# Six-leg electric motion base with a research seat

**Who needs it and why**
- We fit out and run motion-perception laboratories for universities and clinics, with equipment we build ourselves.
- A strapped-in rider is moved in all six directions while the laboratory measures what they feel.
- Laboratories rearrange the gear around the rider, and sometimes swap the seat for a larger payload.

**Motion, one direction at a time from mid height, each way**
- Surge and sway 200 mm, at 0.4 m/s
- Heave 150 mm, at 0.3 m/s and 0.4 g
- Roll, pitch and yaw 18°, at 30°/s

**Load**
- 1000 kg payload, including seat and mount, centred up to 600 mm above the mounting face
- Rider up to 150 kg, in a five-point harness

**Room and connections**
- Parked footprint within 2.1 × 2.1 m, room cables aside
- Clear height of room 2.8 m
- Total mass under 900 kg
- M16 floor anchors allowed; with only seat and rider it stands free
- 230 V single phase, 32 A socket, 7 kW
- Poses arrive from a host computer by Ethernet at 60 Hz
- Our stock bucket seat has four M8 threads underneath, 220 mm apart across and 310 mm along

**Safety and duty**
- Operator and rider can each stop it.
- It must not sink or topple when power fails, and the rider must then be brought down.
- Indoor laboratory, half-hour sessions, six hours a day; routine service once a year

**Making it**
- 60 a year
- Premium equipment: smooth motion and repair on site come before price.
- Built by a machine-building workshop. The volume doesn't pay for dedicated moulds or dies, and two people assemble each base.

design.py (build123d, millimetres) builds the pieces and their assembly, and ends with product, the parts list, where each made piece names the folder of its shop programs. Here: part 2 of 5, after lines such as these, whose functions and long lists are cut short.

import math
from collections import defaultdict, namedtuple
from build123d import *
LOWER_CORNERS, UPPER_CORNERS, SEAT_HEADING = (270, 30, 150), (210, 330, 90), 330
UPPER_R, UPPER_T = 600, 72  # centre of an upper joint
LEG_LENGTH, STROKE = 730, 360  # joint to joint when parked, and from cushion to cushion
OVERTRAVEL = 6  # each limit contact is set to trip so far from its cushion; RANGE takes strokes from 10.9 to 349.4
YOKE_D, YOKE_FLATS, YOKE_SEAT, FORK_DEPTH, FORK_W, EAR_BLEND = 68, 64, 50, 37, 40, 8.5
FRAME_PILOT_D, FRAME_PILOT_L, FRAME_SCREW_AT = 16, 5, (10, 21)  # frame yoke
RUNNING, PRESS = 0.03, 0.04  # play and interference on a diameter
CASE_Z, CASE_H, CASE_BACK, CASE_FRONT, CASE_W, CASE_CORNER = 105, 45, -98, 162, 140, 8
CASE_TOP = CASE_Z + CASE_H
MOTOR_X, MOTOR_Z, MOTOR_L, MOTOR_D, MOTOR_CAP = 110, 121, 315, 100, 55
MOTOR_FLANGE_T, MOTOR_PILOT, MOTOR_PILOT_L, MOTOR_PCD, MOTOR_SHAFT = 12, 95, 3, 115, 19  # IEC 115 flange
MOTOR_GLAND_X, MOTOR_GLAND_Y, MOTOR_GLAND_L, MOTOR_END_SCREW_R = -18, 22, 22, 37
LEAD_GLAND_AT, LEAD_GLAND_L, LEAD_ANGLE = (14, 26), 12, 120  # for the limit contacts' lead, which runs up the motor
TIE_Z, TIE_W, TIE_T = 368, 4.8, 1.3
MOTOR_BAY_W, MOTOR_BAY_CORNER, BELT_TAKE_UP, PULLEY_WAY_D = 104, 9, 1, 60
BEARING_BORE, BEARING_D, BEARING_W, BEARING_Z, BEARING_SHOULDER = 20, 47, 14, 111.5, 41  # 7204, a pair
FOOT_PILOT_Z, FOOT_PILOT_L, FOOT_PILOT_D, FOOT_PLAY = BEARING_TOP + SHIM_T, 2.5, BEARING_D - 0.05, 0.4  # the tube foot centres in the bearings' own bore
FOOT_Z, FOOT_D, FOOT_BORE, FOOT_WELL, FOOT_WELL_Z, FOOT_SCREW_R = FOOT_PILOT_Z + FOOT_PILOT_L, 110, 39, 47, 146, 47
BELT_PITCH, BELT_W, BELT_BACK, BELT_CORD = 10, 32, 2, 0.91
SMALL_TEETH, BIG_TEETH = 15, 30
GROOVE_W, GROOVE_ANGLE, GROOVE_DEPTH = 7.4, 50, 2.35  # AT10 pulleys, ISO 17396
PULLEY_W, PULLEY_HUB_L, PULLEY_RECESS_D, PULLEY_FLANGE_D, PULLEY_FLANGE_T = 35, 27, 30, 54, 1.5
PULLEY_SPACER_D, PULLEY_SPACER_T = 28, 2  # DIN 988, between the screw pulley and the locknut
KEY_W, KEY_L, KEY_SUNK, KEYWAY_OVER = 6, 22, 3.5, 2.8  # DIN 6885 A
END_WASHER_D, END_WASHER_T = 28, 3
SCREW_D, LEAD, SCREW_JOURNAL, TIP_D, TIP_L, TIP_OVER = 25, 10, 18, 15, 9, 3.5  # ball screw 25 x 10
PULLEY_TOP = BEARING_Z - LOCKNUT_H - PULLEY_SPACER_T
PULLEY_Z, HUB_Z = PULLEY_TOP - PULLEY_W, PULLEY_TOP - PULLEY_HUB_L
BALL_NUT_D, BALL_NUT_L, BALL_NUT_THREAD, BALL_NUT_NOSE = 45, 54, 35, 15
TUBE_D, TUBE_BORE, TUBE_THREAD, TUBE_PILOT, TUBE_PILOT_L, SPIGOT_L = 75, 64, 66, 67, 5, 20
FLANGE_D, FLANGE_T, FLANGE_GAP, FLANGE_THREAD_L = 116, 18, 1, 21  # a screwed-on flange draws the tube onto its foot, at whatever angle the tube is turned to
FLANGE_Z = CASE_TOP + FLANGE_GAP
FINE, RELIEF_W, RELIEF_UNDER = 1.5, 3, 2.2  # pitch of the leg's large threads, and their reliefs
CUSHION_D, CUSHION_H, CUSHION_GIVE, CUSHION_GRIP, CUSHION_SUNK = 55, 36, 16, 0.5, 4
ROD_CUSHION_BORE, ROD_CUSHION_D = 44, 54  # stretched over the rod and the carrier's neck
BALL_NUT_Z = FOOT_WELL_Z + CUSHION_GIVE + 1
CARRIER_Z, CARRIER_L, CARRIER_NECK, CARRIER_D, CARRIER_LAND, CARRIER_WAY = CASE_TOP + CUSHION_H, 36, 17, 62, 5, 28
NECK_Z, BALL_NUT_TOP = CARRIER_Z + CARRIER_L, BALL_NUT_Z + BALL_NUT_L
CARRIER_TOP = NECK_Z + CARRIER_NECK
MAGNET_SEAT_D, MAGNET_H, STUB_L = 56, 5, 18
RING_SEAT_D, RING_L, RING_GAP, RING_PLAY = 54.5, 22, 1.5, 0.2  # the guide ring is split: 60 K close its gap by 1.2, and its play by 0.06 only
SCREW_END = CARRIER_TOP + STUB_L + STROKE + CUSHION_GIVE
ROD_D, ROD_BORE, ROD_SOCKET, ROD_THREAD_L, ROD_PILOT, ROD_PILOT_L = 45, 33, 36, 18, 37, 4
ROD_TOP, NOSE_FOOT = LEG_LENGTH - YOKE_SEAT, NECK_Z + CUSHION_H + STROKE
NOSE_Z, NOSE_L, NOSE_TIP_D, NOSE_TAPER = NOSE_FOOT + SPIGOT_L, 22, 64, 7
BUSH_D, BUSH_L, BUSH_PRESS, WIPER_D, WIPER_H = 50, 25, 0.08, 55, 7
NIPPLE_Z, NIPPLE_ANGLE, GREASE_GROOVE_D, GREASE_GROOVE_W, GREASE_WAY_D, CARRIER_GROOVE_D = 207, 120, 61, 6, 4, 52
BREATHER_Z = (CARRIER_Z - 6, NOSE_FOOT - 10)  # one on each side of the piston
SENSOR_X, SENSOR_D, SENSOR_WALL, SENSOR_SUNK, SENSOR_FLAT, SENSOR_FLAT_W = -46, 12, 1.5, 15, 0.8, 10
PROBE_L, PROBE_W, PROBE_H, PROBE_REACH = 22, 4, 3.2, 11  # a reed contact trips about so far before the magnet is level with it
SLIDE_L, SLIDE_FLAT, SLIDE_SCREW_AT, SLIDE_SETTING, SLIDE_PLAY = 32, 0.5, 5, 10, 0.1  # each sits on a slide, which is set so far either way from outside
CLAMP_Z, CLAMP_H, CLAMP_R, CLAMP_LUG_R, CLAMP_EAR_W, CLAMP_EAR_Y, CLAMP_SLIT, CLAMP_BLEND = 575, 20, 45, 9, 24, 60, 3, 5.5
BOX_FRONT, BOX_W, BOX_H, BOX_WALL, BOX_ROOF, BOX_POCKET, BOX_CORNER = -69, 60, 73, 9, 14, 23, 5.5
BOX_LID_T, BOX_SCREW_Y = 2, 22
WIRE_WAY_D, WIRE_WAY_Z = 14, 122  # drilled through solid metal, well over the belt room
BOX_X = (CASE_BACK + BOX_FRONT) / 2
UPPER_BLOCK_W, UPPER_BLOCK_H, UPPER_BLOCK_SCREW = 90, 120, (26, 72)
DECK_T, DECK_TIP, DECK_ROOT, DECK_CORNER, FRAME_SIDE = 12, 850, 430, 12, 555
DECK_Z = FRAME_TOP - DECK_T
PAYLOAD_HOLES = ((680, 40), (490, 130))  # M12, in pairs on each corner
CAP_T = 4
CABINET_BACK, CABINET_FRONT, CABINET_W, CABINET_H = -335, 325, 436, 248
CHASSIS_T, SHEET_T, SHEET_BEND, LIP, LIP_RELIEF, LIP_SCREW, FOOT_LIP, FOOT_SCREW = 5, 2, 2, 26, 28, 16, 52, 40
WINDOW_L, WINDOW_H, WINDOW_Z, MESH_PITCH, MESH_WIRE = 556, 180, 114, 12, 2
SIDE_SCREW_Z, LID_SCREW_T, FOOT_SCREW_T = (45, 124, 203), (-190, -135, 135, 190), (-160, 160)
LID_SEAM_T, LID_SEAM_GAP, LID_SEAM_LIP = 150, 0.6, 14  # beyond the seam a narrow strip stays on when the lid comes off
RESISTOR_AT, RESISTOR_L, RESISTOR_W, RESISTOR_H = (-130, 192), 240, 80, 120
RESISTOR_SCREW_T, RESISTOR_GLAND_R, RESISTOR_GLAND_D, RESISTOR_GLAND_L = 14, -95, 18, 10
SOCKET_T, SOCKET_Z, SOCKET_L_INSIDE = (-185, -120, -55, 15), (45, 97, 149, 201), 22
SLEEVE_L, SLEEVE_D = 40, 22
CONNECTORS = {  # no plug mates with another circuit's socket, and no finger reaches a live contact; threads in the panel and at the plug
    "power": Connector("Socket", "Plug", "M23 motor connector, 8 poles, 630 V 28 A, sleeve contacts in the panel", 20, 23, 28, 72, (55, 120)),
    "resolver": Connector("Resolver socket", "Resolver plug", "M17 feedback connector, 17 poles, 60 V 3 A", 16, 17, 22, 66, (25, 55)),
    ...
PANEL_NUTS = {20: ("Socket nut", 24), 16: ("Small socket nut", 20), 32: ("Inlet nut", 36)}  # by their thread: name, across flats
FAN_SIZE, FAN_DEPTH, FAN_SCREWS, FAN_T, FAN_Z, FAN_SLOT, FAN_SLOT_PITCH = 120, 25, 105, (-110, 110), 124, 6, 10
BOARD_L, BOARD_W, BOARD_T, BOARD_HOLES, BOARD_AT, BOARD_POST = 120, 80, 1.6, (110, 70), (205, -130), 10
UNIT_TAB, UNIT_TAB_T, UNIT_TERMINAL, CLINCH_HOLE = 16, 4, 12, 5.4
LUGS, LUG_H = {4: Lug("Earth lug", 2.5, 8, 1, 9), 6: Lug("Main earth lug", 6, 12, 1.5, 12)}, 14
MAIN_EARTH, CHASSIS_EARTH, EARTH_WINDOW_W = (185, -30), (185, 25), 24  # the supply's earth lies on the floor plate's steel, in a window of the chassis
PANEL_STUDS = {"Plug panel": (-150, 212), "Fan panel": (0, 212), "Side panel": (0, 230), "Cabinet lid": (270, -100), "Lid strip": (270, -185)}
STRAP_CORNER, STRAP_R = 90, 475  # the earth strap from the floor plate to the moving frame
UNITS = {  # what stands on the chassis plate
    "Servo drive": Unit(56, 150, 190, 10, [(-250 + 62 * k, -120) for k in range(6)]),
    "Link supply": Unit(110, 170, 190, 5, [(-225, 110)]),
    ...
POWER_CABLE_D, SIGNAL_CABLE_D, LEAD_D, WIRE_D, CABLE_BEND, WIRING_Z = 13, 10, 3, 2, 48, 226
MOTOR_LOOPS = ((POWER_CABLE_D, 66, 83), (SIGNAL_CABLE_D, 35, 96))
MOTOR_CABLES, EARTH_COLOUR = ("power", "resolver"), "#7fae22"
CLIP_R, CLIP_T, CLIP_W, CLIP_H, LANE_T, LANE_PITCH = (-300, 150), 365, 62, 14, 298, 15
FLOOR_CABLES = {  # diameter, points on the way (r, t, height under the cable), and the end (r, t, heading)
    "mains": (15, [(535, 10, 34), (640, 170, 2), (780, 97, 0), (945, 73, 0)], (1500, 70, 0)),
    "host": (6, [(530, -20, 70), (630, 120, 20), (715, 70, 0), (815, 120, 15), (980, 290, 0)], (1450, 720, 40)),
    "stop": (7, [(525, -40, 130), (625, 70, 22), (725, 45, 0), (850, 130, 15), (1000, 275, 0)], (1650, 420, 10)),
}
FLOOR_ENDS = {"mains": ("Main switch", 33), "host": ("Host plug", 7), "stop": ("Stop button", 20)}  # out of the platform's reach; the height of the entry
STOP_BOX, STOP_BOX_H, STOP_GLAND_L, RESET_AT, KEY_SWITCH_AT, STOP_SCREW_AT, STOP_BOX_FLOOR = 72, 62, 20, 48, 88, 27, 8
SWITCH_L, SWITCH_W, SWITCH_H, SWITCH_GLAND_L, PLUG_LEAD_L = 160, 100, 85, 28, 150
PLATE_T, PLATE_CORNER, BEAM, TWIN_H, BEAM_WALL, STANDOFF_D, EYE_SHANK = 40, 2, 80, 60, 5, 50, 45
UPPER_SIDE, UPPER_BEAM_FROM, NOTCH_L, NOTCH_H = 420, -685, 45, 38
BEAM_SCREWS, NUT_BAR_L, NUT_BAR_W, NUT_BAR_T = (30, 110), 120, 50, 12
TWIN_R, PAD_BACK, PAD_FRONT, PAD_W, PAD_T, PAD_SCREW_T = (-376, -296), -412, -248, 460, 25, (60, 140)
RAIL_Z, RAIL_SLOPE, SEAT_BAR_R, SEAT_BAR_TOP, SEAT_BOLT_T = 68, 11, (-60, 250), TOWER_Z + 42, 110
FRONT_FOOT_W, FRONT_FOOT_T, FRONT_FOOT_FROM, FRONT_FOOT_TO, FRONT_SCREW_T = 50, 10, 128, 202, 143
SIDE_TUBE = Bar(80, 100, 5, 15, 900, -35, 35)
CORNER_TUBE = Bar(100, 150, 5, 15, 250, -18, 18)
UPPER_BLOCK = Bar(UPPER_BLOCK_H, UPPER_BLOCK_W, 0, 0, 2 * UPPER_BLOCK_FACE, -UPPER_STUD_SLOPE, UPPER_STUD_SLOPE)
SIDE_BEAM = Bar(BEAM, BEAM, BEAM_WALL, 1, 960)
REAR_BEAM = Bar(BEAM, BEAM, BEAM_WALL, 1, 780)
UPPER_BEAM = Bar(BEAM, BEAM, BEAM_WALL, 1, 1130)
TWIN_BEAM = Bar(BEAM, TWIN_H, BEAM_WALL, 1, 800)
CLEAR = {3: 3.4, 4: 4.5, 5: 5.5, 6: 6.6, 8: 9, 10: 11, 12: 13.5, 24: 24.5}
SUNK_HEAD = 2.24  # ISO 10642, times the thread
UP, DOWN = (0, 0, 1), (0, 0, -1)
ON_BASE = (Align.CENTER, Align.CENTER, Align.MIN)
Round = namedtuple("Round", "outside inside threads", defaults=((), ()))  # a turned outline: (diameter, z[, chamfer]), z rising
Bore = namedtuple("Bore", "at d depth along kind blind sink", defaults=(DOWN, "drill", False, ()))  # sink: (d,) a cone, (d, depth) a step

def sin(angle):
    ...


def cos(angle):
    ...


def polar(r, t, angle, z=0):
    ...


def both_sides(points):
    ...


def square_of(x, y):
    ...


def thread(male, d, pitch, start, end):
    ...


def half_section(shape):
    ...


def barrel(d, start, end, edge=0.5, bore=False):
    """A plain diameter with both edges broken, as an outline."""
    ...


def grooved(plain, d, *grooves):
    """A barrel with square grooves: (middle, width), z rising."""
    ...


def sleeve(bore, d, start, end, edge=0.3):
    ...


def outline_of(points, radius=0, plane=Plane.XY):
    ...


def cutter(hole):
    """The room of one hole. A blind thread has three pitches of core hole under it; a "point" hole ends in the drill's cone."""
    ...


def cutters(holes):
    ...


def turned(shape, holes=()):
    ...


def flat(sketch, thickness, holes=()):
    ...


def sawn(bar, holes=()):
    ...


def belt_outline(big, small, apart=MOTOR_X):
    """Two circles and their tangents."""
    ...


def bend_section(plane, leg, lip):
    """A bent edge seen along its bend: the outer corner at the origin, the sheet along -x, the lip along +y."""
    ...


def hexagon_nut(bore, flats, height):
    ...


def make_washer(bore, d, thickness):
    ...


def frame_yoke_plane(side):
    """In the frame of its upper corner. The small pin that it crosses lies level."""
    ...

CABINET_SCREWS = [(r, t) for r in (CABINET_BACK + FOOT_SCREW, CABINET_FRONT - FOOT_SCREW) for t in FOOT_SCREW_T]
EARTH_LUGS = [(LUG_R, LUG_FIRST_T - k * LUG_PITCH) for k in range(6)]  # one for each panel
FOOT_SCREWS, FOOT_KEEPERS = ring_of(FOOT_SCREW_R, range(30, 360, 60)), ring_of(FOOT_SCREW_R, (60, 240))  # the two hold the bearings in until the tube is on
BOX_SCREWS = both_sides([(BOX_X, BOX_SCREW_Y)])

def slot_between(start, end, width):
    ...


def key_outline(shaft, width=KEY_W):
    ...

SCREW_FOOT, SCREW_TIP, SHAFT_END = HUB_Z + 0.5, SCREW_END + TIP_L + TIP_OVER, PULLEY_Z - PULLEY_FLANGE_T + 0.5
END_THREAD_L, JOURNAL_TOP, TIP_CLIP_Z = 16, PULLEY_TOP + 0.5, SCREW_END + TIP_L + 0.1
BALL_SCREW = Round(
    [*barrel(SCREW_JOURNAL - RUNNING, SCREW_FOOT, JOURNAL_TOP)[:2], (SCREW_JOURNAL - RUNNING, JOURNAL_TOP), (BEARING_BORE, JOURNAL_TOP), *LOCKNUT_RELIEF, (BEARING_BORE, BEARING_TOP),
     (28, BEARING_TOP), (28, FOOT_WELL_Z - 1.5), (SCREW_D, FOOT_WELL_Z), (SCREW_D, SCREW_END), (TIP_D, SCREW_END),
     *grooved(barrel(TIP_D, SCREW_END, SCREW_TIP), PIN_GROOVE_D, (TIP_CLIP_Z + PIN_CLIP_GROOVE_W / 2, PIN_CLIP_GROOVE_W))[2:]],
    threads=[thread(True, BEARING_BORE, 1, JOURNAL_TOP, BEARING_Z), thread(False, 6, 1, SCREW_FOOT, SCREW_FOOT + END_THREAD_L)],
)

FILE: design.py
BALL_NUT = Round(
    [*grooved(barrel(BALL_NUT_D, BALL_NUT_Z, BALL_NUT_TOP), BALL_NUT_D - 2, (NIPPLE_Z, 4)),
     (BALL_NUT_THREAD, BALL_NUT_TOP), *barrel(BALL_NUT_THREAD, BALL_NUT_TOP, BALL_NUT_TOP + BALL_NUT_NOSE, 1)[2:]],
    [(SCREW_D + 0.1, BALL_NUT_Z), (SCREW_D + 0.1, BALL_NUT_TOP + BALL_NUT_NOSE)],
    [thread(True, BALL_NUT_THREAD, FINE, BALL_NUT_TOP + BALL_NUT_NOSE, BALL_NUT_TOP + RELIEF_W)],
)


def make_ball_screw():
    with BuildPart() as screw:
        revolve(half_section(BALL_SCREW), Axis.Z)
        extrude(key_outline(SCREW_JOURNAL), KEY_W, mode=Mode.SUBTRACT)
        add(cutter(Bore((0, 0, SCREW_FOOT), 6, END_THREAD_L, UP, "tap", True)), mode=Mode.SUBTRACT)
    return screw.part


def make_ball_nut():
    return turned(BALL_NUT, [Bore((0, BALL_NUT_D / 2, NIPPLE_Z), 3, (BALL_NUT_D - SCREW_D) / 2, (0, -1, 0))])  # its grease port


MOTOR_END, MOTOR_GLANDS = MOTOR_Z + MOTOR_L, both_sides([(MOTOR_GLAND_X, MOTOR_GLAND_Y)])
ROTOR_D, ROTOR_JOURNAL, ROTOR_FROM, ROTOR_TO = 46, 25, MOTOR_Z + 35, MOTOR_Z + 185


def make_motor_stator():
    """Housing, windings, brake and resolver of the bought motor, about its own axis."""
    seam, gap = MOTOR_END - MOTOR_CAP, 0.1
    body = [(MOTOR_PILOT, MOTOR_Z - MOTOR_PILOT_L), (MOTOR_PILOT, MOTOR_Z), (MOTOR_D - 1, MOTOR_Z), (MOTOR_D - 1, seam - 6), (MOTOR_D, seam - 6), (MOTOR_D, seam),
            (MOTOR_D - 4, seam), (MOTOR_D - 4, seam + 2), (MOTOR_D, seam + 2), (MOTOR_D, MOTOR_END - 8), (MOTOR_D - 4, MOTOR_END - 2), (MOTOR_D - 14, MOTOR_END)]
    room = [(ROTOR_JOURNAL + gap, MOTOR_Z - MOTOR_PILOT_L), (ROTOR_JOURNAL + gap, ROTOR_FROM - gap), (ROTOR_D + 1.5, ROTOR_FROM - gap), (ROTOR_D + 1.5, ROTOR_TO + gap),
            (ROTOR_JOURNAL + gap, ROTOR_TO + gap), (ROTOR_JOURNAL + gap, MOTOR_END - 19)]
    with BuildPart() as stator:
        revolve(half_section(Round(body)), Axis.Z)
        with BuildSketch(Plane.XY.offset(MOTOR_Z)):
            RectangleRounded(MOTOR_D + 1, MOTOR_D + 1, 10)
            with PolarLocations(MOTOR_PCD / 2, 4, 45):
                Circle(4 + BELT_TAKE_UP, mode=Mode.SUBTRACT)
        extrude(amount=MOTOR_FLANGE_T)
        revolve(half_section(Round(room)), Axis.Z, mode=Mode.SUBTRACT)
        with BuildSketch(Plane.XY.offset(MOTOR_END)):
            with Locations(*MOTOR_GLANDS):
                RegularPolygon(12, 6, major_radius=False)
        extrude(amount=MOTOR_GLAND_L)
        with BuildSketch(Plane.XY.offset(MOTOR_END)):
            with Locations(LEAD_GLAND_AT):
                RegularPolygon(6, 6, major_radius=False)
        extrude(amount=LEAD_GLAND_L)
        with BuildSketch(Plane.XY.offset(MOTOR_END)):  # the end cap's four sunk screws
            with PolarLocations(MOTOR_END_SCREW_R, 4):
                Circle(4.5)
                Circle(3.5, mode=Mode.SUBTRACT)
                RegularPolygon(1.5, 6, major_radius=False)
        extrude(amount=-3, mode=Mode.SUBTRACT)
    return stator.part


def on_motor(d, angle):
    """The middle of a cable that lies along the motor."""
    return polar((MOTOR_D + d) / 2, 0, angle)


def make_cable_tie():
    """Round the motor, its two cables at +y, and the limit contacts' lead; on every second leg it is turned over."""
    with BuildSketch() as held:
        Circle((MOTOR_D - 1) / 2)
        for d, *_, angle in (*MOTOR_LOOPS, (LEAD_D, LEAD_ANGLE), (LEAD_D, -LEAD_ANGLE)):
            add(belt_outline((MOTOR_D - 1) / 2, d / 2 + 0.1, (MOTOR_D + d) / 2), rotation=angle)
    with BuildPart() as tie:
        extrude(Face(held.face().outer_wire().offset_2d(TIE_T, Kind.ARC)), TIE_W / 2, both=True)
        with Locations((MOTOR_D / 2 + 2.5, 0, 0)):
            Box(5, 8, TIE_W + 3)
        extrude(held.sketch, TIE_W, both=True, mode=Mode.SUBTRACT)
    return tie.part


def make_motor_rotor():
    shoulder, shaft = PULLEY_TOP + PULLEY_FLANGE_T, MOTOR_SHAFT - RUNNING
    steps = [*barrel(shaft, SHAFT_END, shoulder)[:2], (shaft, shoulder), (ROTOR_JOURNAL, shoulder), (ROTOR_JOURNAL, ROTOR_FROM), (ROTOR_D, ROTOR_FROM), (ROTOR_D, ROTOR_TO),
             (ROTOR_JOURNAL, ROTOR_TO), (ROTOR_JOURNAL, MOTOR_END - 20)]
    with BuildPart() as rotor:
        revolve(half_section(Round(steps)), Axis.Z)
        extrude(key_outline(MOTOR_SHAFT), KEY_W, mode=Mode.SUBTRACT)
        add(cutter(Bore((0, 0, SHAFT_END), 6, END_THREAD_L, UP, "tap", True)), mode=Mode.SUBTRACT)
    return rotor.part


def pulley_radius(teeth):
    """The tips lie under the pitch circle, which runs in the belt's cords."""
    return BELT_PITCH * teeth / math.tau - BELT_CORD


def pulley(teeth, shaft):
    tip = pulley_radius(teeth)
    flank = [(tip + out, GROOVE_W / 2 + out * math.tan(math.radians(GROOVE_ANGLE / 2))) for out in (-GROOVE_DEPTH, 1)]
    with BuildPart() as wheel:
        revolve(half_section(sleeve(shaft, round(2 * tip, 2), PULLEY_Z, PULLEY_TOP, 0.5)), Axis.Z)
        with BuildSketch():
            with PolarLocations(0, teeth):
                Polygon(*mirrored(flank), *flank[::-1], align=None)
        extrude(amount=CASE_Z, mode=Mode.SUBTRACT)
        Box(shaft / 2 + KEYWAY_OVER, KEY_W, CASE_Z, align=(Align.MIN, Align.CENTER, Align.MIN), mode=Mode.SUBTRACT)
    return wheel.part


def make_screw_pulley():
    with BuildPart() as wheel:
        add(pulley(BIG_TEETH, SCREW_JOURNAL))
        Cylinder(PULLEY_RECESS_D / 2, HUB_Z, align=ON_BASE, mode=Mode.SUBTRACT)
    return wheel.part


def make_pulley_spacer():
    return make_washer(BEARING_BORE + 0.2, PULLEY_SPACER_D, PULLEY_SPACER_T)


def make_motor_pulley():
    return pulley(SMALL_TEETH, MOTOR_SHAFT)


def make_pulley_flange():
    return make_washer(MOTOR_SHAFT + 0.3, PULLEY_FLANGE_D, PULLEY_FLANGE_T)


def make_end_washer():
    return make_washer(CLEAR[6], END_WASHER_D, END_WASHER_T)


def make_belt():
    big, small = pulley_radius(BIG_TEETH) + 0.02, pulley_radius(SMALL_TEETH) + 0.02
    plane = Plane.XY.offset(PULLEY_Z + (PULLEY_W - BELT_W) / 2)
    with BuildPart() as belt:
        extrude(plane * belt_outline(big + BELT_BACK, small + BELT_BACK), BELT_W, dir=UP)
        extrude(plane * belt_outline(big, small), BELT_W, dir=UP, mode=Mode.SUBTRACT)
    return belt.part


def spigot(d, pilot, pilot_l, length, shoulder, way):
    """From its shoulder outward: a pilot that centres the mate, a relief and a fine thread. Gives the outline, z rising, and the thread."""
    root, start = d - RELIEF_UNDER, pilot_l + RELIEF_W
    steps = [(pilot - RUNNING, 0), (pilot - RUNNING, pilot_l, 0.5), (root, pilot_l), (root, start), (d, start), *barrel(d, start, length, 1)[2:]]
    return [(size, shoulder + way * z, *edge) for size, z, *edge in steps][::way], thread(True, d, FINE, shoulder + way * length, shoulder + way * start)


def spigot_socket(d, pilot, pilot_l, length, bore, mouth, way):
    """What such a spigot goes into, from its mouth inward."""
    start, end = pilot_l + 1, length + RELIEF_W + 1
    steps = [(pilot + 1, 0), (pilot, 0.5), (pilot, start), (d, start), (d, end), (bore, end)]
    return [(size, mouth + way * z) for size, z in steps][::way], thread(False, d, FINE, mouth + way * start, mouth + way * (end - RELIEF_W))


TUBE_END, ROD_END = (TUBE_THREAD, TUBE_PILOT, TUBE_PILOT_L, SPIGOT_L), (ROD_SOCKET, ROD_PILOT, ROD_PILOT_L, STUB_L)
FOOT_TOP, FLANGE_TOP, FLANGE_THREAD_END = CASE_TOP + CUSHION_SUNK, FLANGE_Z + FLANGE_T, CASE_TOP + FLANGE_THREAD_L
TUBE_FOOT = Round(  # its rim centres the tube by the honed bore itself, and holds the cushion
    [*barrel(FOOT_PILOT_D, FOOT_PILOT_Z, FOOT_Z, 0.3)[:2], (FOOT_PILOT_D, FOOT_Z), *barrel(FOOT_D - FOOT_PLAY, FOOT_Z, CASE_TOP),
     (TUBE_BORE - RUNNING, CASE_TOP), *barrel(TUBE_BORE - RUNNING, CASE_TOP, FOOT_TOP)[2:]],
    [*barrel(FOOT_BORE, FOOT_PILOT_Z, CASE_TOP, bore=True)[:2], (FOOT_BORE, FOOT_WELL_Z), (FOOT_WELL, FOOT_WELL_Z), (FOOT_WELL, CASE_TOP),
     (CUSHION_D, CASE_TOP), *barrel(CUSHION_D, CASE_TOP, FOOT_TOP, bore=True)[2:]],
)


def foot_holes(top, thickness):
    return [*[Bore((x, y, top), CLEAR[6], thickness) for x, y in FOOT_SCREWS], Bore((SENSOR_X, 0, top), SENSOR_D + 0.2, thickness)]


TUBE_FOOT_HOLES = foot_holes(CASE_TOP, CASE_TOP - FOOT_Z) + [Bore((x, y, CASE_TOP), CLEAR[6], CASE_TOP - FOOT_Z, sink=(SUNK_HEAD * 6,)) for x, y in FOOT_KEEPERS]
TUBE_FLANGE = sleeve(TUBE_D, FLANGE_D, FLANGE_Z, FLANGE_TOP, 0.5)._replace(threads=[thread(False, TUBE_D, FINE, FLANGE_TOP, FLANGE_Z)])
NOSE_SOCKET, SOCKET_THREAD = spigot_socket(*TUBE_END, TUBE_BORE, NOSE_Z, -1)
OUTER_TUBE = Round(
    grooved([*barrel(TUBE_D, CASE_TOP, NOSE_Z, 1)[:2], *barrel(TUBE_D, CASE_TOP, NOSE_Z)[2:]], TUBE_D - RELIEF_UNDER, (FLANGE_THREAD_END + RELIEF_W / 2, RELIEF_W)),
    [*barrel(TUBE_BORE, CASE_TOP, NOSE_Z, bore=True)[:2], *NOSE_SOCKET],
    [thread(True, TUBE_D, FINE, CASE_TOP, FLANGE_THREAD_END), SOCKET_THREAD],
)


def radial(outside, angle, z, d, depth, kind="drill", blind=False):
    return Bore(tuple(polar(outside / 2, 0, angle, z)), d, depth, tuple(polar(-1, 0, angle)), kind, blind)


TUBE_HOLES = [radial(TUBE_D, a, z, 6, (TUBE_D - TUBE_BORE) / 2, "tap") for a, z in ((NIPPLE_ANGLE, NIPPLE_Z), (NIPPLE_ANGLE, BREATHER_Z[0]), (0, BREATHER_Z[1]))]
SENSOR_LOCK = radial(FLANGE_D, 180, FLANGE_Z + FLANGE_T / 2, 3, (FLANGE_D - SENSOR_D) / 2 + SENSOR_X, "tap")  # keeps the sensor tube from turning
FLANGE_HOLES = [*foot_holes(FLANGE_TOP, FLANGE_T), SENSOR_LOCK]
NOSE_TOP, (NOSE_SPIGOT, NOSE_THREAD) = NOSE_Z + NOSE_L, spigot(*TUBE_END, NOSE_Z, -1)
NOSE = Round(
    [*NOSE_SPIGOT, (TUBE_D, NOSE_Z, 0.5), (TUBE_D, NOSE_TOP - NOSE_TAPER), (NOSE_TIP_D, NOSE_TOP)],
    [*barrel(BUSH_D, NOSE_FOOT, NOSE_Z, bore=True)[:2], (BUSH_D, NOSE_FOOT + BUSH_L), (ROD_D + 1, NOSE_FOOT + BUSH_L), (ROD_D + 1, NOSE_TOP - WIPER_H),
     (WIPER_D, NOSE_TOP - WIPER_H), *barrel(WIPER_D, NOSE_Z, NOSE_TOP, bore=True)[2:]],
    [NOSE_THREAD],
)
NOSE_HOLES = [
    radial(TUBE_D, 0, (NOSE_FOOT + BUSH_L + NOSE_TOP - WIPER_H) / 2, 6, (TUBE_D - ROD_D - 1) / 2, "tap"),  # grease for the rod
    *[radial(TUBE_D, a, NOSE_Z + 8, 6, 5, "point", True) for a in (90, 270)],  # for a hook spanner
]
ROD_BUSH = sleeve(ROD_D + BUSH_PRESS, BUSH_D + BUSH_PRESS, NOSE_FOOT, NOSE_FOOT + BUSH_L, 0.5)  # the press closes its bore by 0.05
RING_Z, (STUB, STUB_THREAD) = CARRIER_Z + CARRIER_LAND, spigot(*ROD_END, CARRIER_TOP, 1)
NUT_POCKET_END = BALL_NUT_TOP + BALL_NUT_NOSE + RELIEF_W + 1
GUIDE_Z = RING_Z + MAGNET_H
RING_GROOVE = grooved([(MAGNET_SEAT_D, GUIDE_Z), (RING_SEAT_D, GUIDE_Z), (RING_SEAT_D, GUIDE_Z + RING_L), (MAGNET_SEAT_D, GUIDE_Z + RING_L)], CARRIER_GROOVE_D, (NIPPLE_Z, GREASE_GROOVE_W))
NUT_CARRIER = Round(
    [*barrel(CARRIER_D, CARRIER_Z, RING_Z), (MAGNET_SEAT_D, RING_Z), *RING_GROOVE, *barrel(MAGNET_SEAT_D, RING_Z, NECK_Z, 0.8)[2:],
     (ROD_D, NECK_Z), *barrel(ROD_D, NECK_Z, CARRIER_TOP)[2:], *STUB],
    [*barrel(BALL_NUT_D + 0.05, CARRIER_Z, BALL_NUT_TOP, bore=True)[:2], (BALL_NUT_D + 0.05, BALL_NUT_TOP), (BALL_NUT_THREAD, BALL_NUT_TOP),
     (BALL_NUT_THREAD, NUT_POCKET_END), (CARRIER_WAY, NUT_POCKET_END), *barrel(CARRIER_WAY, NUT_POCKET_END, CARRIER_TOP + STUB_L, bore=True)[2:]],
    [thread(False, BALL_NUT_THREAD, FINE, BALL_NUT_TOP, NUT_POCKET_END - RELIEF_W), STUB_THREAD],
)
NUT_LOCK_Z, ROD_LOCK_Z = BALL_NUT_TOP + 10, CARRIER_TOP + 12  # set screws on both threads, under the rod cushion
# Parked, the tube's nipple faces a groove between the guide ring's lands; two ways lead on to a groove under the ring, and two more to the ball nut
CARRIER_HOLES = [
    radial(ROD_D, 0, NUT_LOCK_Z, 4, (ROD_D - BALL_NUT_THREAD) / 2, "tap"),
    *[radial(CARRIER_GROOVE_D, a, NIPPLE_Z, GREASE_WAY_D, (CARRIER_GROOVE_D - BALL_NUT_D) / 2) for a in (90, 270)],
]
GUIDE_RING_HOLES = [radial(GREASE_GROOVE_D, a, NIPPLE_Z, GREASE_WAY_D, (GREASE_GROOVE_D - RING_SEAT_D) / 2) for a in (90, 270)]
ROD_GROUND_D = ROD_D - 0.05  # before its chrome
STUB_SOCKET, ROD_THREAD = spigot_socket(*ROD_END, ROD_BORE, CARRIER_TOP, 1)
ROD = Round(
    barrel(ROD_GROUND_D, CARRIER_TOP, ROD_TOP, 1),
    [*STUB_SOCKET, (ROD_BORE, ROD_TOP - ROD_THREAD_L - 4), (ROD_SOCKET, ROD_TOP - ROD_THREAD_L - 4), (ROD_SOCKET, ROD_TOP)],
    [ROD_THREAD, thread(False, ROD_SOCKET, FINE, ROD_TOP, ROD_TOP - ROD_THREAD_L - 1)],
)
ROD_HOLES = [radial(ROD_D, 0, ROD_LOCK_Z, 4, (ROD_D - ROD_SOCKET) / 2, "tap")]
GUIDE_RING = Round(
    grooved(barrel(TUBE_BORE - RING_PLAY, GUIDE_Z, GUIDE_Z + RING_L - RING_PLAY), GREASE_GROOVE_D, (NIPPLE_Z, GREASE_GROOVE_W)),
    barrel(RING_SEAT_D, GUIDE_Z, GUIDE_Z + RING_L - RING_PLAY, 0.2, bore=True),
)
TIP_BUSH = sleeve(TIP_D + 0.05, ROD_BORE - 0.3, SCREW_END, SCREW_END + TIP_L, 1)


def make_tube_foot():
    return turned(TUBE_FOOT, TUBE_FOOT_HOLES)


def make_tube_flange():
    return turned(TUBE_FLANGE, FLANGE_HOLES)


def make_outer_tube():
    return turned(OUTER_TUBE, TUBE_HOLES)


def make_nose():
    return turned(NOSE, NOSE_HOLES)


def make_rod_bush():
    return turned(ROD_BUSH)


def make_nut_carrier():
    return turned(NUT_CARRIER, CARRIER_HOLES)


def make_rod():
    return turned(ROD, ROD_HOLES)


def make_guide_ring():
    with BuildPart() as ring:
        add(turned(GUIDE_RING, GUIDE_RING_HOLES))
        with Locations((0, 0, GUIDE_Z)):
            Box(TUBE_BORE, RING_GAP, RING_L, align=(Align.MIN, Align.CENTER, Align.MIN), mode=Mode.SUBTRACT)
    return ring.part


def make_tip_bush():
    return turned(TIP_BUSH)


def make_magnet_ring():
    return make_washer(MAGNET_SEAT_D + 0.1, CARRIER_D, MAGNET_H)


def make_foot_cushion():
    return turned(sleeve(BALL_NUT_D + 1, CUSHION_D + CUSHION_GRIP, 0, CUSHION_H, 1))


def make_rod_cushion():
    return turned(sleeve(ROD_CUSHION_BORE, ROD_CUSHION_D, 0, CUSHION_H, 1))


def make_wiper():
    case, lip = WIPER_D + 0.2, ROD_D - 0.5
    return turned(Round([(case, 0), (case, WIPER_H), (ROD_D + 2, WIPER_H + 3)], [(ROD_D + 3, 0), (ROD_D + 3, WIPER_H - 2), (lip, WIPER_H + 1), (lip, WIPER_H + 3)]))


def make_grease_nipple():
    with BuildPart() as nipple:
        revolve(half_section(Round([(6, -5), (6, 4), (4.5, 5), (4.5, 7), (6.5, 9), (6.5, 10), (3, 12)])), Axis.Z)
        with BuildSketch():
            RegularPolygon(4.5, 6, major_radius=False)
        extrude(amount=4)
    return nipple.part


def make_breather():
    with BuildPart() as breather:
        revolve(half_section(Round([(6, -5), (6, 4), (7, 4), (6, 9)])), Axis.Z)
        with BuildSketch():
            RegularPolygon(4.5, 6, major_radius=False)
        extrude(amount=4)
    return breather.part


SENSOR_L, SENSOR_BORE, MAGNET_Z = CLAMP_Z + SENSOR_SUNK - FOOT_Z, SENSOR_D - 2 * SENSOR_WALL, RING_Z + MAGNET_H / 2
PROBE_AT = SLIDE_L - SLIDE_SCREW_AT - PROBE_L / 2  # from a slide's screw to the middle of its contact
SLIDES = [(MAGNET_Z + end + way * (PROBE_REACH - OVERTRAVEL - PROBE_AT), way) for end, way in ((0, -1), (STROKE, 1))]  # its screw, and the way to its contact
PROBE_SLIDE = Round(barrel(SENSOR_BORE - SLIDE_PLAY, -SLIDE_SCREW_AT, SLIDE_L - SLIDE_SCREW_AT))
SLIDE_HOLES = [Bore((SLIDE_FLAT, 0, 0), 3, SLIDE_FLAT + SENSOR_BORE / 2, (-1, 0, 0), "tap")]
CLAMP_SCREW_Y = (TUBE_D / 2 + CLAMP_EAR_Y) / 2 + 3
CLAMP_HOLES = [
    Bore((-CLAMP_EAR_W / 2, CLAMP_SCREW_Y, CLAMP_Z + CLAMP_H / 2), CLEAR[6], (CLAMP_EAR_W - CLAMP_SLIT) / 2, (1, 0, 0)),
    Bore((CLAMP_SLIT / 2, CLAMP_SCREW_Y, CLAMP_Z + CLAMP_H / 2), 6, (CLAMP_EAR_W - CLAMP_SLIT) / 2, (1, 0, 0), "tap"),
]
CLAMP_SOCKET = Bore((SENSOR_X, 0, CLAMP_Z), SENSOR_D + 0.2, SENSOR_SUNK, UP, blind=True)


def setting_slot(z, width):
    """On the sensor tube's flat, round the screw of a slide."""
    with BuildSketch(Plane.YZ.offset(SENSOR_FLAT - SENSOR_D / 2)) as sketch:
        with Locations((0, z - FOOT_Z)):
            SlotCenterToCenter(2 * SLIDE_SETTING, width, rotation=90)
    return sketch.sketch


def make_sensor_tube():
    with BuildPart() as tube:
        add(make_washer(SENSOR_BORE, SENSOR_D, SENSOR_L))
        for z, _ in SLIDES:
            extrude(setting_slot(z, SENSOR_FLAT_W), SENSOR_WALL, dir=(-1, 0, 0), mode=Mode.SUBTRACT)
            extrude(setting_slot(z, CLEAR[3]), SENSOR_WALL, dir=(1, 0, 0), mode=Mode.SUBTRACT)
    return tube.part


def make_probe_slide():
    """Half round, so that the other contact's lead passes."""
    with BuildPart() as slide:
        revolve(half_section(PROBE_SLIDE), Axis.Z)
        split(bisect_by=Plane.YZ.offset(SLIDE_FLAT), keep=Keep.BOTTOM)
        add(cutters(SLIDE_HOLES), mode=Mode.SUBTRACT)
    return slide.part


def make_limit_probe():
    with BuildPart() as probe:
        Box(PROBE_H, PROBE_W, PROBE_L, align=(Align.MIN, Align.CENTER, Align.CENTER))
    return probe.part


def make_blanking_plug():
    return turned(Round([(WIRE_WAY_D - 1, -6), (WIRE_WAY_D + PRESS, -5), (WIRE_WAY_D + PRESS, 0), (WIRE_WAY_D + 4, 0), (WIRE_WAY_D + 3, 1.2)]))


def clamp_outline():
    with BuildSketch() as sketch:
        Circle(CLAMP_R)
        add(slot_between(SENSOR_X, 0, 2 * CLAMP_LUG_R))
        with Locations((0, CLAMP_EAR_Y / 2)):
            RectangleRounded(CLAMP_EAR_W, CLAMP_EAR_Y, 2)
    blended = sketch.face().outer_wire().offset_2d(CLAMP_BLEND, Kind.ARC).offset_2d(-CLAMP_BLEND, Kind.ARC)
    return Sketch([Face(blended)])


def make_sensor_clamp():
    with BuildPart() as clamp:
        extrude(Plane.XY.offset(CLAMP_Z) * clamp_outline(), CLAMP_H, dir=UP)
        with Locations((0, 0, CLAMP_Z)):
            Cylinder(TUBE_D / 2 + 0.02, CLAMP_H, align=ON_BASE, mode=Mode.SUBTRACT)
            Box(CLAMP_SLIT, CLAMP_EAR_Y, CLAMP_H, align=(Align.CENTER, Align.MIN, Align.MIN), mode=Mode.SUBTRACT)
        add(cutters([*CLAMP_HOLES, CLAMP_SOCKET]), mode=Mode.SUBTRACT)
    return clamp.part


BOX_Z, BOX_D = CASE_Z - BOX_H, BOX_FRONT - CASE_BACK
BOX_FACE = Plane((CASE_BACK, 0, 0), x_dir=(0, -1, 0), z_dir=(-1, 0, 0))  # its open side, seen from outside
BOX_LID_SCREWS = both_sides([(BOX_Z + BOX_WALL / 2 + 2, BOX_W / 2 - BOX_WALL / 2), (CASE_Z - BOX_ROOF - 5, BOX_W / 2 - BOX_WALL / 2)])
BOX_GLAND_Z, TERMINAL_Z, TERMINAL_WAYS = BOX_Z + 36, BOX_Z + 20, (-13, -7.5, 7.5, 13)
BOX_FACE_HOLES = [Bore((CASE_BACK, y, z), 3, 8, (1, 0, 0), "tap", True) for z, y in BOX_LID_SCREWS]
BOX_TERMINAL_HOLE = Bore((CASE_BACK + BOX_POCKET, 0, TERMINAL_Z), 3, BOX_D - BOX_POCKET, (1, 0, 0), "tap")
BOX_SIDE_HOLES = [
    *[Bore((x, y, CASE_Z), 5, 11, kind="tap", blind=True) for x, y in BOX_SCREWS],
    Bore((BOX_X, 0, CASE_Z), 10, BOX_ROOF),
    Bore((BOX_X - 2, BOX_W / 2, BOX_GLAND_Z), 10, BOX_WALL, (0, -1, 0)),
]


def box_outline(wall=0, roof=0, corner=3):
    half = BOX_W / 2 - wall
    return outline_of([(-half, BOX_Z + wall), (half, BOX_Z + wall), (half, CASE_Z - roof), (-half, CASE_Z - roof)], corner)


def make_switch_box():
    with BuildPart() as box:
        extrude(BOX_FACE * box_outline(), BOX_D, dir=(1, 0, 0))
        extrude(BOX_FACE * box_outline(BOX_WALL, BOX_ROOF, BOX_CORNER), BOX_POCKET, dir=(1, 0, 0), mode=Mode.SUBTRACT)
        add(cutters([*BOX_FACE_HOLES, BOX_TERMINAL_HOLE, *BOX_SIDE_HOLES]), mode=Mode.SUBTRACT)
    return box.part


def make_box_lid():
    return flat(box_outline(1, BOX_WALL), BOX_LID_T, [Bore((y, z, BOX_LID_T), CLEAR[3], BOX_LID_T) for z, y in BOX_LID_SCREWS])


def make_terminal_strip():
    with BuildPart() as strip:
        Box(34, 14, 12, align=ON_BASE)
        with Locations((0, 0, 12)):
            CounterBoreHole(CLEAR[3] / 2, 3.5, 8)
            with Locations(*[(x, 0) for x in TERMINAL_WAYS]):
                Hole(1.8, 3)
    return strip.part


def make_grommet():
    return turned(Round([(10.4, -BOX_WALL), (10.4, 0), (15, 0), (14, 3), (8, 9)], [(LEAD_D + 0.2, -BOX_WALL), (LEAD_D + 0.2, 9)]))


def make_cable_sleeve():
    return turned(Round(barrel(SLEEVE_D, 0, SLEEVE_L, 2), [(POWER_CABLE_D + 0.4, 0), (POWER_CABLE_D + 0.4, SLEEVE_L)]))


# ================================================================ Moving frame


def on_side(r):
    """Half the width of the moving frame, r out from its centre toward a corner."""
    return (FRAME_SIDE - r * cos(60)) / sin(60)


BLOCK_SCREWS = [(UPPER_R + r, t) for r, t in square_of(*UPPER_BLOCK_SCREW)]
DECK_HOLES = [
    *[Bore((r, t, DECK_T), CLEAR[12], DECK_T, sink=(SUNK_HEAD * 12,)) for r, t in BLOCK_SCREWS],
    *[Bore((r, t, DECK_T), 12, DECK_T, kind="tap") for r, t in both_sides(PAYLOAD_HOLES)],
    Bore((STRAP_R, 0, DECK_T), 6, DECK_T, kind="tap"),
]
UPPER_BLOCK_PLANE = Plane((UPPER_R, -UPPER_BLOCK.length / 2, DECK_Z - UPPER_BLOCK_H / 2), x_dir=(0, 1, 0), z_dir=(1, 0, 0))


def in_upper_block(point, along, d, depth, kind, sink):
    origin = UPPER_BLOCK_PLANE.to_local_coords(point)
    return Bore(tuple(origin), d, depth, tuple(UPPER_BLOCK_PLANE.to_local_coords(point + along) - origin), kind, True, sink)


def upper_block_holes():
    holes = [(Vector(r, t, DECK_Z), Vector(DOWN), 12, 22, "tap", ()) for r, t in BLOCK_SCREWS]
    for plane in map(frame_yoke_plane, (-1, 1)):
        holes.append((plane.from_local_coords((0, 0, -YOKE_SEAT)), -plane.z_dir, FRAME_PILOT_D, FRAME_PILOT_L + 1, "ream", (FRAME_PILOT_D + 1,)))
        holes += [(plane.from_local_coords((x, y, -YOKE_SEAT)), -plane.z_dir, 8, 15, "tap", ()) for x, y in square_of(*FRAME_SCREW_AT)]
    return [in_upper_block(*hole) for hole in holes]

def make_deck_plate():
    corners = [(DECK_ROOT, -on_side(DECK_ROOT)), (DECK_TIP, -on_side(DECK_TIP)), (DECK_TIP, on_side(DECK_TIP)), (DECK_ROOT, on_side(DECK_ROOT))]
    return flat(outline_of(corners, DECK_CORNER), DECK_T, DECK_HOLES)


def make_side_tube():
    return sawn(SIDE_TUBE)


def make_corner_tube():
    return sawn(CORNER_TUBE)


def tube_cap(bar):
    with BuildPart() as cap:
        with BuildSketch():
            RectangleRounded(round(bar.w / cos(bar.end)) - 2 * CAP_T, bar.h - CAP_T, bar.r)
            Circle(2.5, mode=Mode.SUBTRACT)  # vent for welding
        extrude(amount=CAP_T)
    return cap.part


def make_side_cap():
    return tube_cap(SIDE_TUBE)


def make_corner_cap():
    return tube_cap(CORNER_TUBE)


def make_upper_block():
    return sawn(UPPER_BLOCK, upper_block_holes())


# ================================================================ Cabinet

CABINET_L, CABINET_R = CABINET_FRONT - CABINET_BACK, (CABINET_FRONT + CABINET_BACK) / 2
MOTOR_SOCKETS = [f"{kind} {k}" for k in (6, 1, 3, 2, 5, 4) for kind in MOTOR_CABLES]
SOCKET_COLUMNS = (MOTOR_SOCKETS[:4], MOTOR_SOCKETS[4:8], [*FLOOR_CABLES, "rider"], MOTOR_SOCKETS[8:])
SOCKETS = {name: (t, z) for t, column in zip(SOCKET_T, SOCKET_COLUMNS) for name, z in zip(column, SOCKET_Z)}
STOP_ENTRY, STOP_SCREWS = STOP_BOX / 2 + STOP_GLAND_L, [(STOP_SCREW_AT, STOP_SCREW_AT), (-STOP_SCREW_AT, -STOP_SCREW_AT)]
FAN_HOLES = [(t + a, FAN_Z + b) for t in FAN_T for a, b in square_of(FAN_SCREWS / 2, FAN_SCREWS / 2)]
BOARD_POSTS = [(BOARD_AT[0] + a, BOARD_AT[1] + b) for a, b in square_of(BOARD_HOLES[0] / 2, BOARD_HOLES[1] / 2)]
UNIT_SCREWS = [(r, t + side * (unit.depth + UNIT_TAB) / 2) for unit in UNITS.values() for r, t in unit.places for side in (-1, 1)]
CHASSIS_HOLES = [
    *[Bore((r, t, CHASSIS_T), CLEAR[6], CHASSIS_T) for r, t in CABINET_SCREWS],
    Bore((*CHASSIS_EARTH, CHASSIS_T), CLEAR[6], CHASSIS_T),
    *[Bore((r, t, CHASSIS_T), 4, CHASSIS_T, kind="tap") for r, t in UNIT_SCREWS + EARTH_LUGS],
    *[Bore((r, t, CHASSIS_T), 3, CHASSIS_T, kind="tap") for r, t in BOARD_POSTS],
]
CLINCH_HOLES = [
    *[Bore((side * CABINET_W / 2, z, LIP_SCREW), CLINCH_HOLE, SHEET_T, (-side, 0, 0)) for side in (-1, 1) for z in SIDE_SCREW_Z],
    *[Bore((t, CABINET_H, LIP_SCREW), CLINCH_HOLE, SHEET_T, (0, -1, 0)) for t in LID_SCREW_T],
]
STUD_HOLES = {name: Bore((x, y, SHEET_T), 4, SHEET_T) for name, (x, y) in PANEL_STUDS.items()}
SIDE_SCREWS = [(r, z) for r in (CABINET_BACK + LIP_SCREW, CABINET_FRONT - LIP_SCREW) for z in SIDE_SCREW_Z]
LID_SCREWS = [(r, t) for r in (CABINET_BACK + LIP_SCREW, CABINET_FRONT - LIP_SCREW) for t in LID_SCREW_T]
RESISTOR_SCREWS = square_of((RESISTOR_L + UNIT_TAB) / 2, RESISTOR_SCREW_T)
STRIP_CLINCH_HOLES = [Bore((RESISTOR_AT[0] + r, t - RESISTOR_AT[1], SHEET_T), CLINCH_HOLE, SHEET_T) for r, t in RESISTOR_SCREWS]
SIDE_PANEL_Z = (1 - CHASSIS_T, CABINET_H - SHEET_BEND)


def connector(socket):
    return CONNECTORS[socket.split()[0]]


def chassis_outline():
    with BuildSketch() as sketch:
        add(outline_of([(CABINET_R + r, t) for r, t in ring_of_rectangle(CABINET_L, CABINET_W)], 3))
        with Locations(Vector(MAIN_EARTH) + (LUGS[6].reach / 2, 0)):
            SlotCenterToCenter(LUGS[6].reach, EARTH_WINDOW_W, mode=Mode.SUBTRACT)
    return sketch.sketch


def ring_of_rectangle(length, width):
    return [(-length / 2, -width / 2), (length / 2, -width / 2), (length / 2, width / 2), (-length / 2, width / 2)]


def make_chassis_plate():
    return flat(chassis_outline(), CHASSIS_T, CHASSIS_HOLES)


def end_panel(openings, stud):
    """A pan that lies on its outer face: x across the cabinet, y up, the lips toward +z."""
    bend, half = SHEET_T + SHEET_BEND, CABINET_W / 2
    with BuildPart() as panel:
        with Locations((0, CABINET_H / 2, 0)):
            Box(CABINET_W - 2 * bend, CABINET_H - 2 * bend, SHEET_T, align=ON_BASE)
        for at, out, lip, length in (
            ((0, 0, 0), (0, -1, 0), FOOT_LIP, CABINET_W - 4 * bend), ((0, CABINET_H, 0), (0, 1, 0), LIP, CABINET_W - 4 * bend),
            ((half, CABINET_H / 2, 0), (1, 0, 0), LIP, CABINET_H - 2 * LIP_RELIEF), ((-half, CABINET_H / 2, 0), (-1, 0, 0), LIP, CABINET_H - 2 * LIP_RELIEF),
        ):
            extrude(bend_section(Plane(at, x_dir=out, z_dir=Vector(out).cross(Vector(UP))), 2 * bend, lip), length / 2, both=True)
        extrude(openings, SHEET_T, dir=UP, mode=Mode.SUBTRACT)
        feet = [Bore((t, 0, FOOT_SCREW), CLEAR[6], SHEET_T, (0, 1, 0)) for t in FOOT_SCREW_T]
        add(cutters([*CLINCH_HOLES, *feet, stud]), mode=Mode.SUBTRACT)
    return panel.part


def make_plug_panel():
    with BuildSketch() as openings:
        for name, (t, z) in SOCKETS.items():
            with Locations((-t, z)):
                Circle(connector(name).panel / 2 + 0.25)
    return end_panel(openings.sketch, STUD_HOLES["Plug panel"])


def make_fan_panel():
    with BuildSketch() as openings:
        with Locations(*FAN_HOLES):
            Circle(CLEAR[4] / 2)
        for t in FAN_T:
            for k in range(-5, 6):
                with Locations((t, FAN_Z + k * FAN_SLOT_PITCH)):
                    SlotOverall(round(2 * math.sqrt((FAN_SIZE / 2 - 3) ** 2 - (k * FAN_SLOT_PITCH) ** 2)), FAN_SLOT)
    return end_panel(openings.sketch, STUD_HOLES["Fan panel"])


def make_side_panel():
    """x along the cabinet from its middle, y up."""
    low, high = SIDE_PANEL_Z
    with BuildPart() as panel:
        with BuildSketch():
            with Locations((0, (low + high) / 2)):
                Rectangle(CABINET_L, high - low)
            with Locations((0, WINDOW_Z)):
                RectangleRounded(WINDOW_L, WINDOW_H, 6, mode=Mode.SUBTRACT)
            with Locations(*[(r - CABINET_R, z) for r, z in SIDE_SCREWS]):
                Circle(CLEAR[4] / 2, mode=Mode.SUBTRACT)
        extrude(amount=SHEET_T)
        add(cutter(STUD_HOLES["Side panel"]), mode=Mode.SUBTRACT)
    return panel.part


def make_window_mesh():
    """Welded wire mesh: level wires on upright ones."""
    upright, level = (WINDOW_L // MESH_PITCH + 2), (WINDOW_H // MESH_PITCH + 2)
    with BuildPart() as mesh:
        with GridLocations(MESH_PITCH, 0, upright, 1):
            Box(MESH_WIRE, level * MESH_PITCH, MESH_WIRE, align=ON_BASE)
        with Locations((0, 0, MESH_WIRE)), GridLocations(0, MESH_PITCH, 1, level):
            Box(upright * MESH_PITCH, MESH_WIRE, MESH_WIRE, align=ON_BASE)
    return mesh.part


def top_panel(side, holes):
    """It lies on its outer face, so y runs against t. A lip hangs over the side panel on this side of y, and a short one stiffens the seam."""
    edge, seam, bend = side * (CABINET_W / 2 + 2 * SHEET_T + 0.3), side * LID_SEAM_GAP / 2 - LID_SEAM_T, SHEET_T + SHEET_BEND
    with BuildPart() as panel:
        for y, out, leg, lip, length in ((edge, side, abs(edge - seam) - bend, LIP - 4, CABINET_L), (seam, -side, 2 * bend, LID_SEAM_LIP, CABINET_L - 2 * LIP_RELIEF)):
            extrude(bend_section(Plane((CABINET_R, y, 0), x_dir=(0, out, 0), z_dir=(out, 0, 0)), leg, lip), length / 2, both=True)
        add(cutters([Bore((r, y, SHEET_T), CLEAR[4], SHEET_T) for r, y in LID_SCREWS if side * (y - seam) > 0] + holes), mode=Mode.SUBTRACT)
    return panel.part


def make_cabinet_lid():
    return top_panel(1, [STUD_HOLES["Cabinet lid"]])


def make_lid_strip():
    gland = Bore((RESISTOR_AT[0] + RESISTOR_GLAND_R, -RESISTOR_AT[1], SHEET_T), RESISTOR_GLAND_D + 2, SHEET_T)
    return top_panel(-1, [STUD_HOLES["Lid strip"], *STRIP_CLINCH_HOLES, gland])


def make_braking_resistor():
    """A cage on a heat shield. Its fan draws in at -x, where the lead leaves downward, and the hot air leaves through the top."""
    with BuildPart() as cage:
        Box(RESISTOR_L, RESISTOR_W, RESISTOR_H, align=ON_BASE)
        fillet(cage.edges().filter_by(Axis.X).group_by(Axis.Z)[-1], 3)
        Box(RESISTOR_L + 2 * UNIT_TAB, 2 * RESISTOR_SCREW_T + UNIT_TAB, SHEET_T, align=ON_BASE)
        with Locations(*RESISTOR_SCREWS):
            Cylinder(CLEAR[4] / 2, SHEET_T, align=ON_BASE, mode=Mode.SUBTRACT)
        with Locations((RESISTOR_GLAND_R, 0, -RESISTOR_GLAND_L)):
            Cylinder(RESISTOR_GLAND_D / 2, RESISTOR_GLAND_L, align=ON_BASE)
        with BuildSketch(Plane((RESISTOR_L / 4, 0, RESISTOR_H)), Plane((-RESISTOR_L / 2, 0, RESISTOR_H / 2), x_dir=UP, z_dir=(-1, 0, 0))):
            with GridLocations(FAN_SLOT_PITCH, 0, 10, 1):
                SlotOverall(RESISTOR_W - 14, FAN_SLOT, rotation=90)
        extrude(amount=-SHEET_T, mode=Mode.SUBTRACT)
    return cage.part


def make_unit(name):
    """A bought electrical unit: its case with cooling slots, two screw tabs, and a terminal block on top."""
    unit = UNITS[name]
    with BuildPart() as case:
        Box(unit.width, unit.depth, unit.height - UNIT_TERMINAL, align=ON_BASE)
        fillet(case.edges().filter_by(Axis.Z), 3)
        Box(unit.width - 16, unit.depth + 2 * UNIT_TAB, UNIT_TAB_T, align=ON_BASE)
        Box(unit.width - 16, unit.depth - 16, unit.height, align=ON_BASE)
        with Locations(*both_sides([(0, unit.depth / 2)])):
            with Locations(*[(x, 0, unit.height / 2) for x in (-12, -4, 4, 12)]):
                Box(3, 4, unit.height * 0.6, mode=Mode.SUBTRACT)
        with Locations(*both_sides([(0, (unit.depth + UNIT_TAB) / 2)])):
            Cylinder(CLEAR[4] / 2, UNIT_TAB_T, align=ON_BASE, mode=Mode.SUBTRACT)
    return case.part


def make_fan():
    with BuildPart() as fan:
        with BuildSketch():
            RectangleRounded(FAN_SIZE, FAN_SIZE, 7)
            Circle(FAN_SIZE / 2 - 2, mode=Mode.SUBTRACT)
            Circle(22)
            with PolarLocations(39, 7):
                Rectangle(40, 6)
            with GridLocations(FAN_SCREWS, FAN_SCREWS, 2, 2):
                Circle(2, mode=Mode.SUBTRACT)
        extrude(amount=FAN_DEPTH)
    return fan.part


def make_interface_board():
    with BuildPart() as board:
        with BuildSketch():
            Rectangle(BOARD_L, BOARD_W)
            with GridLocations(*BOARD_HOLES, 2, 2):
                Circle(1.6, mode=Mode.SUBTRACT)
        extrude(amount=BOARD_T)
    return board.part


def make_board_post():
    with BuildPart() as post:
        with BuildSketch():
            RegularPolygon(2.75, 6, major_radius=False)
        extrude(amount=BOARD_POST)
        add(Solid.make_cylinder(1.5, 4, Plane.XY.offset(-4)))
        with Locations((0, 0, BOARD_POST)):
            Hole(1.5, 7)
    return post.part


def make_socket(kind):
    _, _, _, panel, coupling, body, *_ = CONNECTORS[kind]
    flange = max(body, panel + 5)
    return turned(Round([(panel - 4, -SOCKET_L_INSIDE), (panel - 4, -12), (panel, -12), (panel, 0), (flange, 0), (flange, 4), (coupling, 4), (coupling, 18)]))


def make_socket_nut(d):
    return hexagon_nut(d, PANEL_NUTS[d][1], d / 4)


def make_plug(kind):
    *_, coupling, body, length, _ = CONNECTORS[kind]
    clamp = length - 14
    outside = [*barrel(body, 6, 24, 1), (0.8 * body, 24), (0.8 * body, 26), (0.9 * body, 27), (0.9 * body, clamp - 3), (0.75 * body, clamp - 2), *barrel(0.85 * body, clamp, length, 1)]
    return turned(Round(outside), [Bore((0, 0, 6), coupling, 13, UP, blind=True)])


def make_cable_clip():
    """A saddle for the cables that run along the floor plate."""
    with BuildPart() as clip:
        with BuildSketch(Plane.YZ):
            Polygon((-9, 0), (14, 0), (14, CLIP_H), (14 + CLIP_W, CLIP_H), (14 + CLIP_W, 0), (16 + CLIP_W, 0), (16 + CLIP_W, CLIP_H + 2), (12, CLIP_H + 2), (12, 2), (-9, 2), align=None)
        extrude(amount=8, both=True)
        Cylinder(CLEAR[6] / 2, 2, align=ON_BASE, mode=Mode.SUBTRACT)
    return clip.part


def make_earth_lug(d):
    _, _, palm, thickness, reach = LUGS[d]
    with BuildPart() as lug:
        extrude(slot_between(0, reach, palm), thickness)
        Cylinder(CLEAR[d] / 2, thickness, align=ON_BASE, mode=Mode.SUBTRACT)
        with Locations((reach, 0, 0)):
            Cylinder(d / 2 + 1, LUG_H, align=ON_BASE)
    return lug.part


def lying(name, outline):
    """A round body at a cable's end, along x from the cable's entry."""
    return turned(Round(outline)).moved(Plane((0, 0, FLOOR_ENDS[name][1]), z_dir=(1, 0, 0)).location)


def make_mains_plug():
    """IEC 60309, 32 A: two poles and earth inside a shroud."""
    with BuildPart() as plug:
        add(lying("mains", [(24, 0), (34, 8), (38, 34), (54, 48), (58, 96), (66, 98), (66, 104), (57, 104), (57, 150)]))
        with Locations(Plane((106, 0, FLOOR_ENDS["mains"][1]), x_dir=(0, 0, -1), z_dir=(1, 0, 0))):
            Cylinder(26, 44, align=ON_BASE, mode=Mode.SUBTRACT)
            with PolarLocations(12.5, 3):
                Cylinder(3, 42, align=ON_BASE)
    return plug.part


def make_main_switch():
    """An enclosed switch with a gland at each end, and a handle that takes a padlock."""
    end = SWITCH_L + 2 * SWITCH_GLAND_L
    with BuildPart() as switch:
        with Locations((end / 2, 0, 0)):
            Box(SWITCH_L, SWITCH_W, SWITCH_H, align=ON_BASE)
        fillet(switch.edges().filter_by(Axis.Z), 8)
        with Locations((end / 2, 0, SWITCH_H)):
            Cylinder(32, 12, align=ON_BASE)
            Box(60, 14, 32, align=ON_BASE)
            with Locations(Plane((20, 0, 22), z_dir=(0, 1, 0))):
                Cylinder(4, 14, mode=Mode.SUBTRACT)
        add(lying("mains", barrel(32, 0, end, 4)))
    return switch.part


def make_host_plug():
    with BuildPart() as plug:
        add(lying("host", [(8, 0), (14, 18), (14, 30)]))
        with Locations((38, 0, FLOOR_ENDS["host"][1])):
            Box(16, 11.7, 8)  # RJ45
    return plug.part


def stop_box(extra=0):
    """A box with a mushroom button, longer by so much toward +x; the cable enters at -x."""
    with BuildPart() as box:
        with Locations((extra / 2, 0, 0)):
            Box(STOP_BOX + extra, STOP_BOX, STOP_BOX_H, align=ON_BASE)
        fillet(box.edges().filter_by(Axis.Z), 8)
        revolve(half_section(Round([(d, STOP_BOX_H + z) for d, z in ((28, 0), (28, 14), (40, 16), (40, 24), (30, 29))])), Axis.Z)
        add(Pos(-STOP_ENTRY, 0, 0) * lying("stop", [(14, 0), (20, 4), (20, STOP_GLAND_L)]))
    return box.part


def make_stop_button():
    with BuildPart() as pendant:
        add(stop_box(KEY_SWITCH_AT))
        with Locations((RESET_AT, 0, STOP_BOX_H), (KEY_SWITCH_AT, 0, STOP_BOX_H)):
            Cylinder(14, 6, align=ON_BASE)
            Cylinder(11, 9, align=ON_BASE)
        with Locations((KEY_SWITCH_AT, 0, STOP_BOX_H)):
            Box(3, 20, 30, align=ON_BASE)  # the lowering key
    return pendant.part


def make_rider_stop_button():
    with BuildPart() as button:
        add(stop_box())
        add(cutters([Bore((x, y, STOP_BOX_H), CLEAR[4], STOP_BOX_H, sink=(9, STOP_BOX_H - STOP_BOX_FLOOR)) for x, y in STOP_SCREWS]), mode=Mode.SUBTRACT)
    return button.part


# ================================================================ Seat frame: plates are drawn in the seat's frame


def on_near_side(x, out):
    """(r, t) of a point x along the frame's near side and out from its centre."""
    return tuple(polar(x, -out, -SEAT_HEADING))[:2]


def mirrored(points):
    return [(r, -t) for r, t in points]


def payload_screws(corner):
    return [tuple(polar(r, t, corner - SEAT_HEADING))[:2] for r, t in both_sides(PAYLOAD_HOLES)]


LOWER_BEAM_OUT, UPPER_BEAM_OUT, UPPER_BEAM_TO = FRAME_SIDE - BEAM / 2, UPPER_SIDE - BEAM / 2, UPPER_BEAM_FROM + UPPER_BEAM.length
REAR_LOWER_SCREWS = [on_near_side(s - SIDE_BEAM.length / 2, LOWER_BEAM_OUT) for s in BEAM_SCREWS] + [(-LOWER_BEAM_OUT, s - REAR_BEAM.length / 2) for s in BEAM_SCREWS]
FRONT_LOWER_SCREWS = both_sides([on_near_side(SIDE_BEAM.length / 2 - s, LOWER_BEAM_OUT) for s in BEAM_SCREWS])
REAR_UPPER_SCREWS = [on_near_side(UPPER_BEAM_FROM + s, UPPER_BEAM_OUT) for s in BEAM_SCREWS] + [(r, s - TWIN_BEAM.length / 2) for r in TWIN_R for s in BEAM_SCREWS]
FRONT_UPPER_SCREWS = both_sides([on_near_side(UPPER_BEAM_TO - s, UPPER_BEAM_OUT) for s in BEAM_SCREWS])
FRONT_FOOT_SCREWS = both_sides([(SEAT_BAR_R[1], FRONT_SCREW_T)])
PAD_SCREWS = both_sides([(r, t) for r in TWIN_R for t in PAD_SCREW_T])
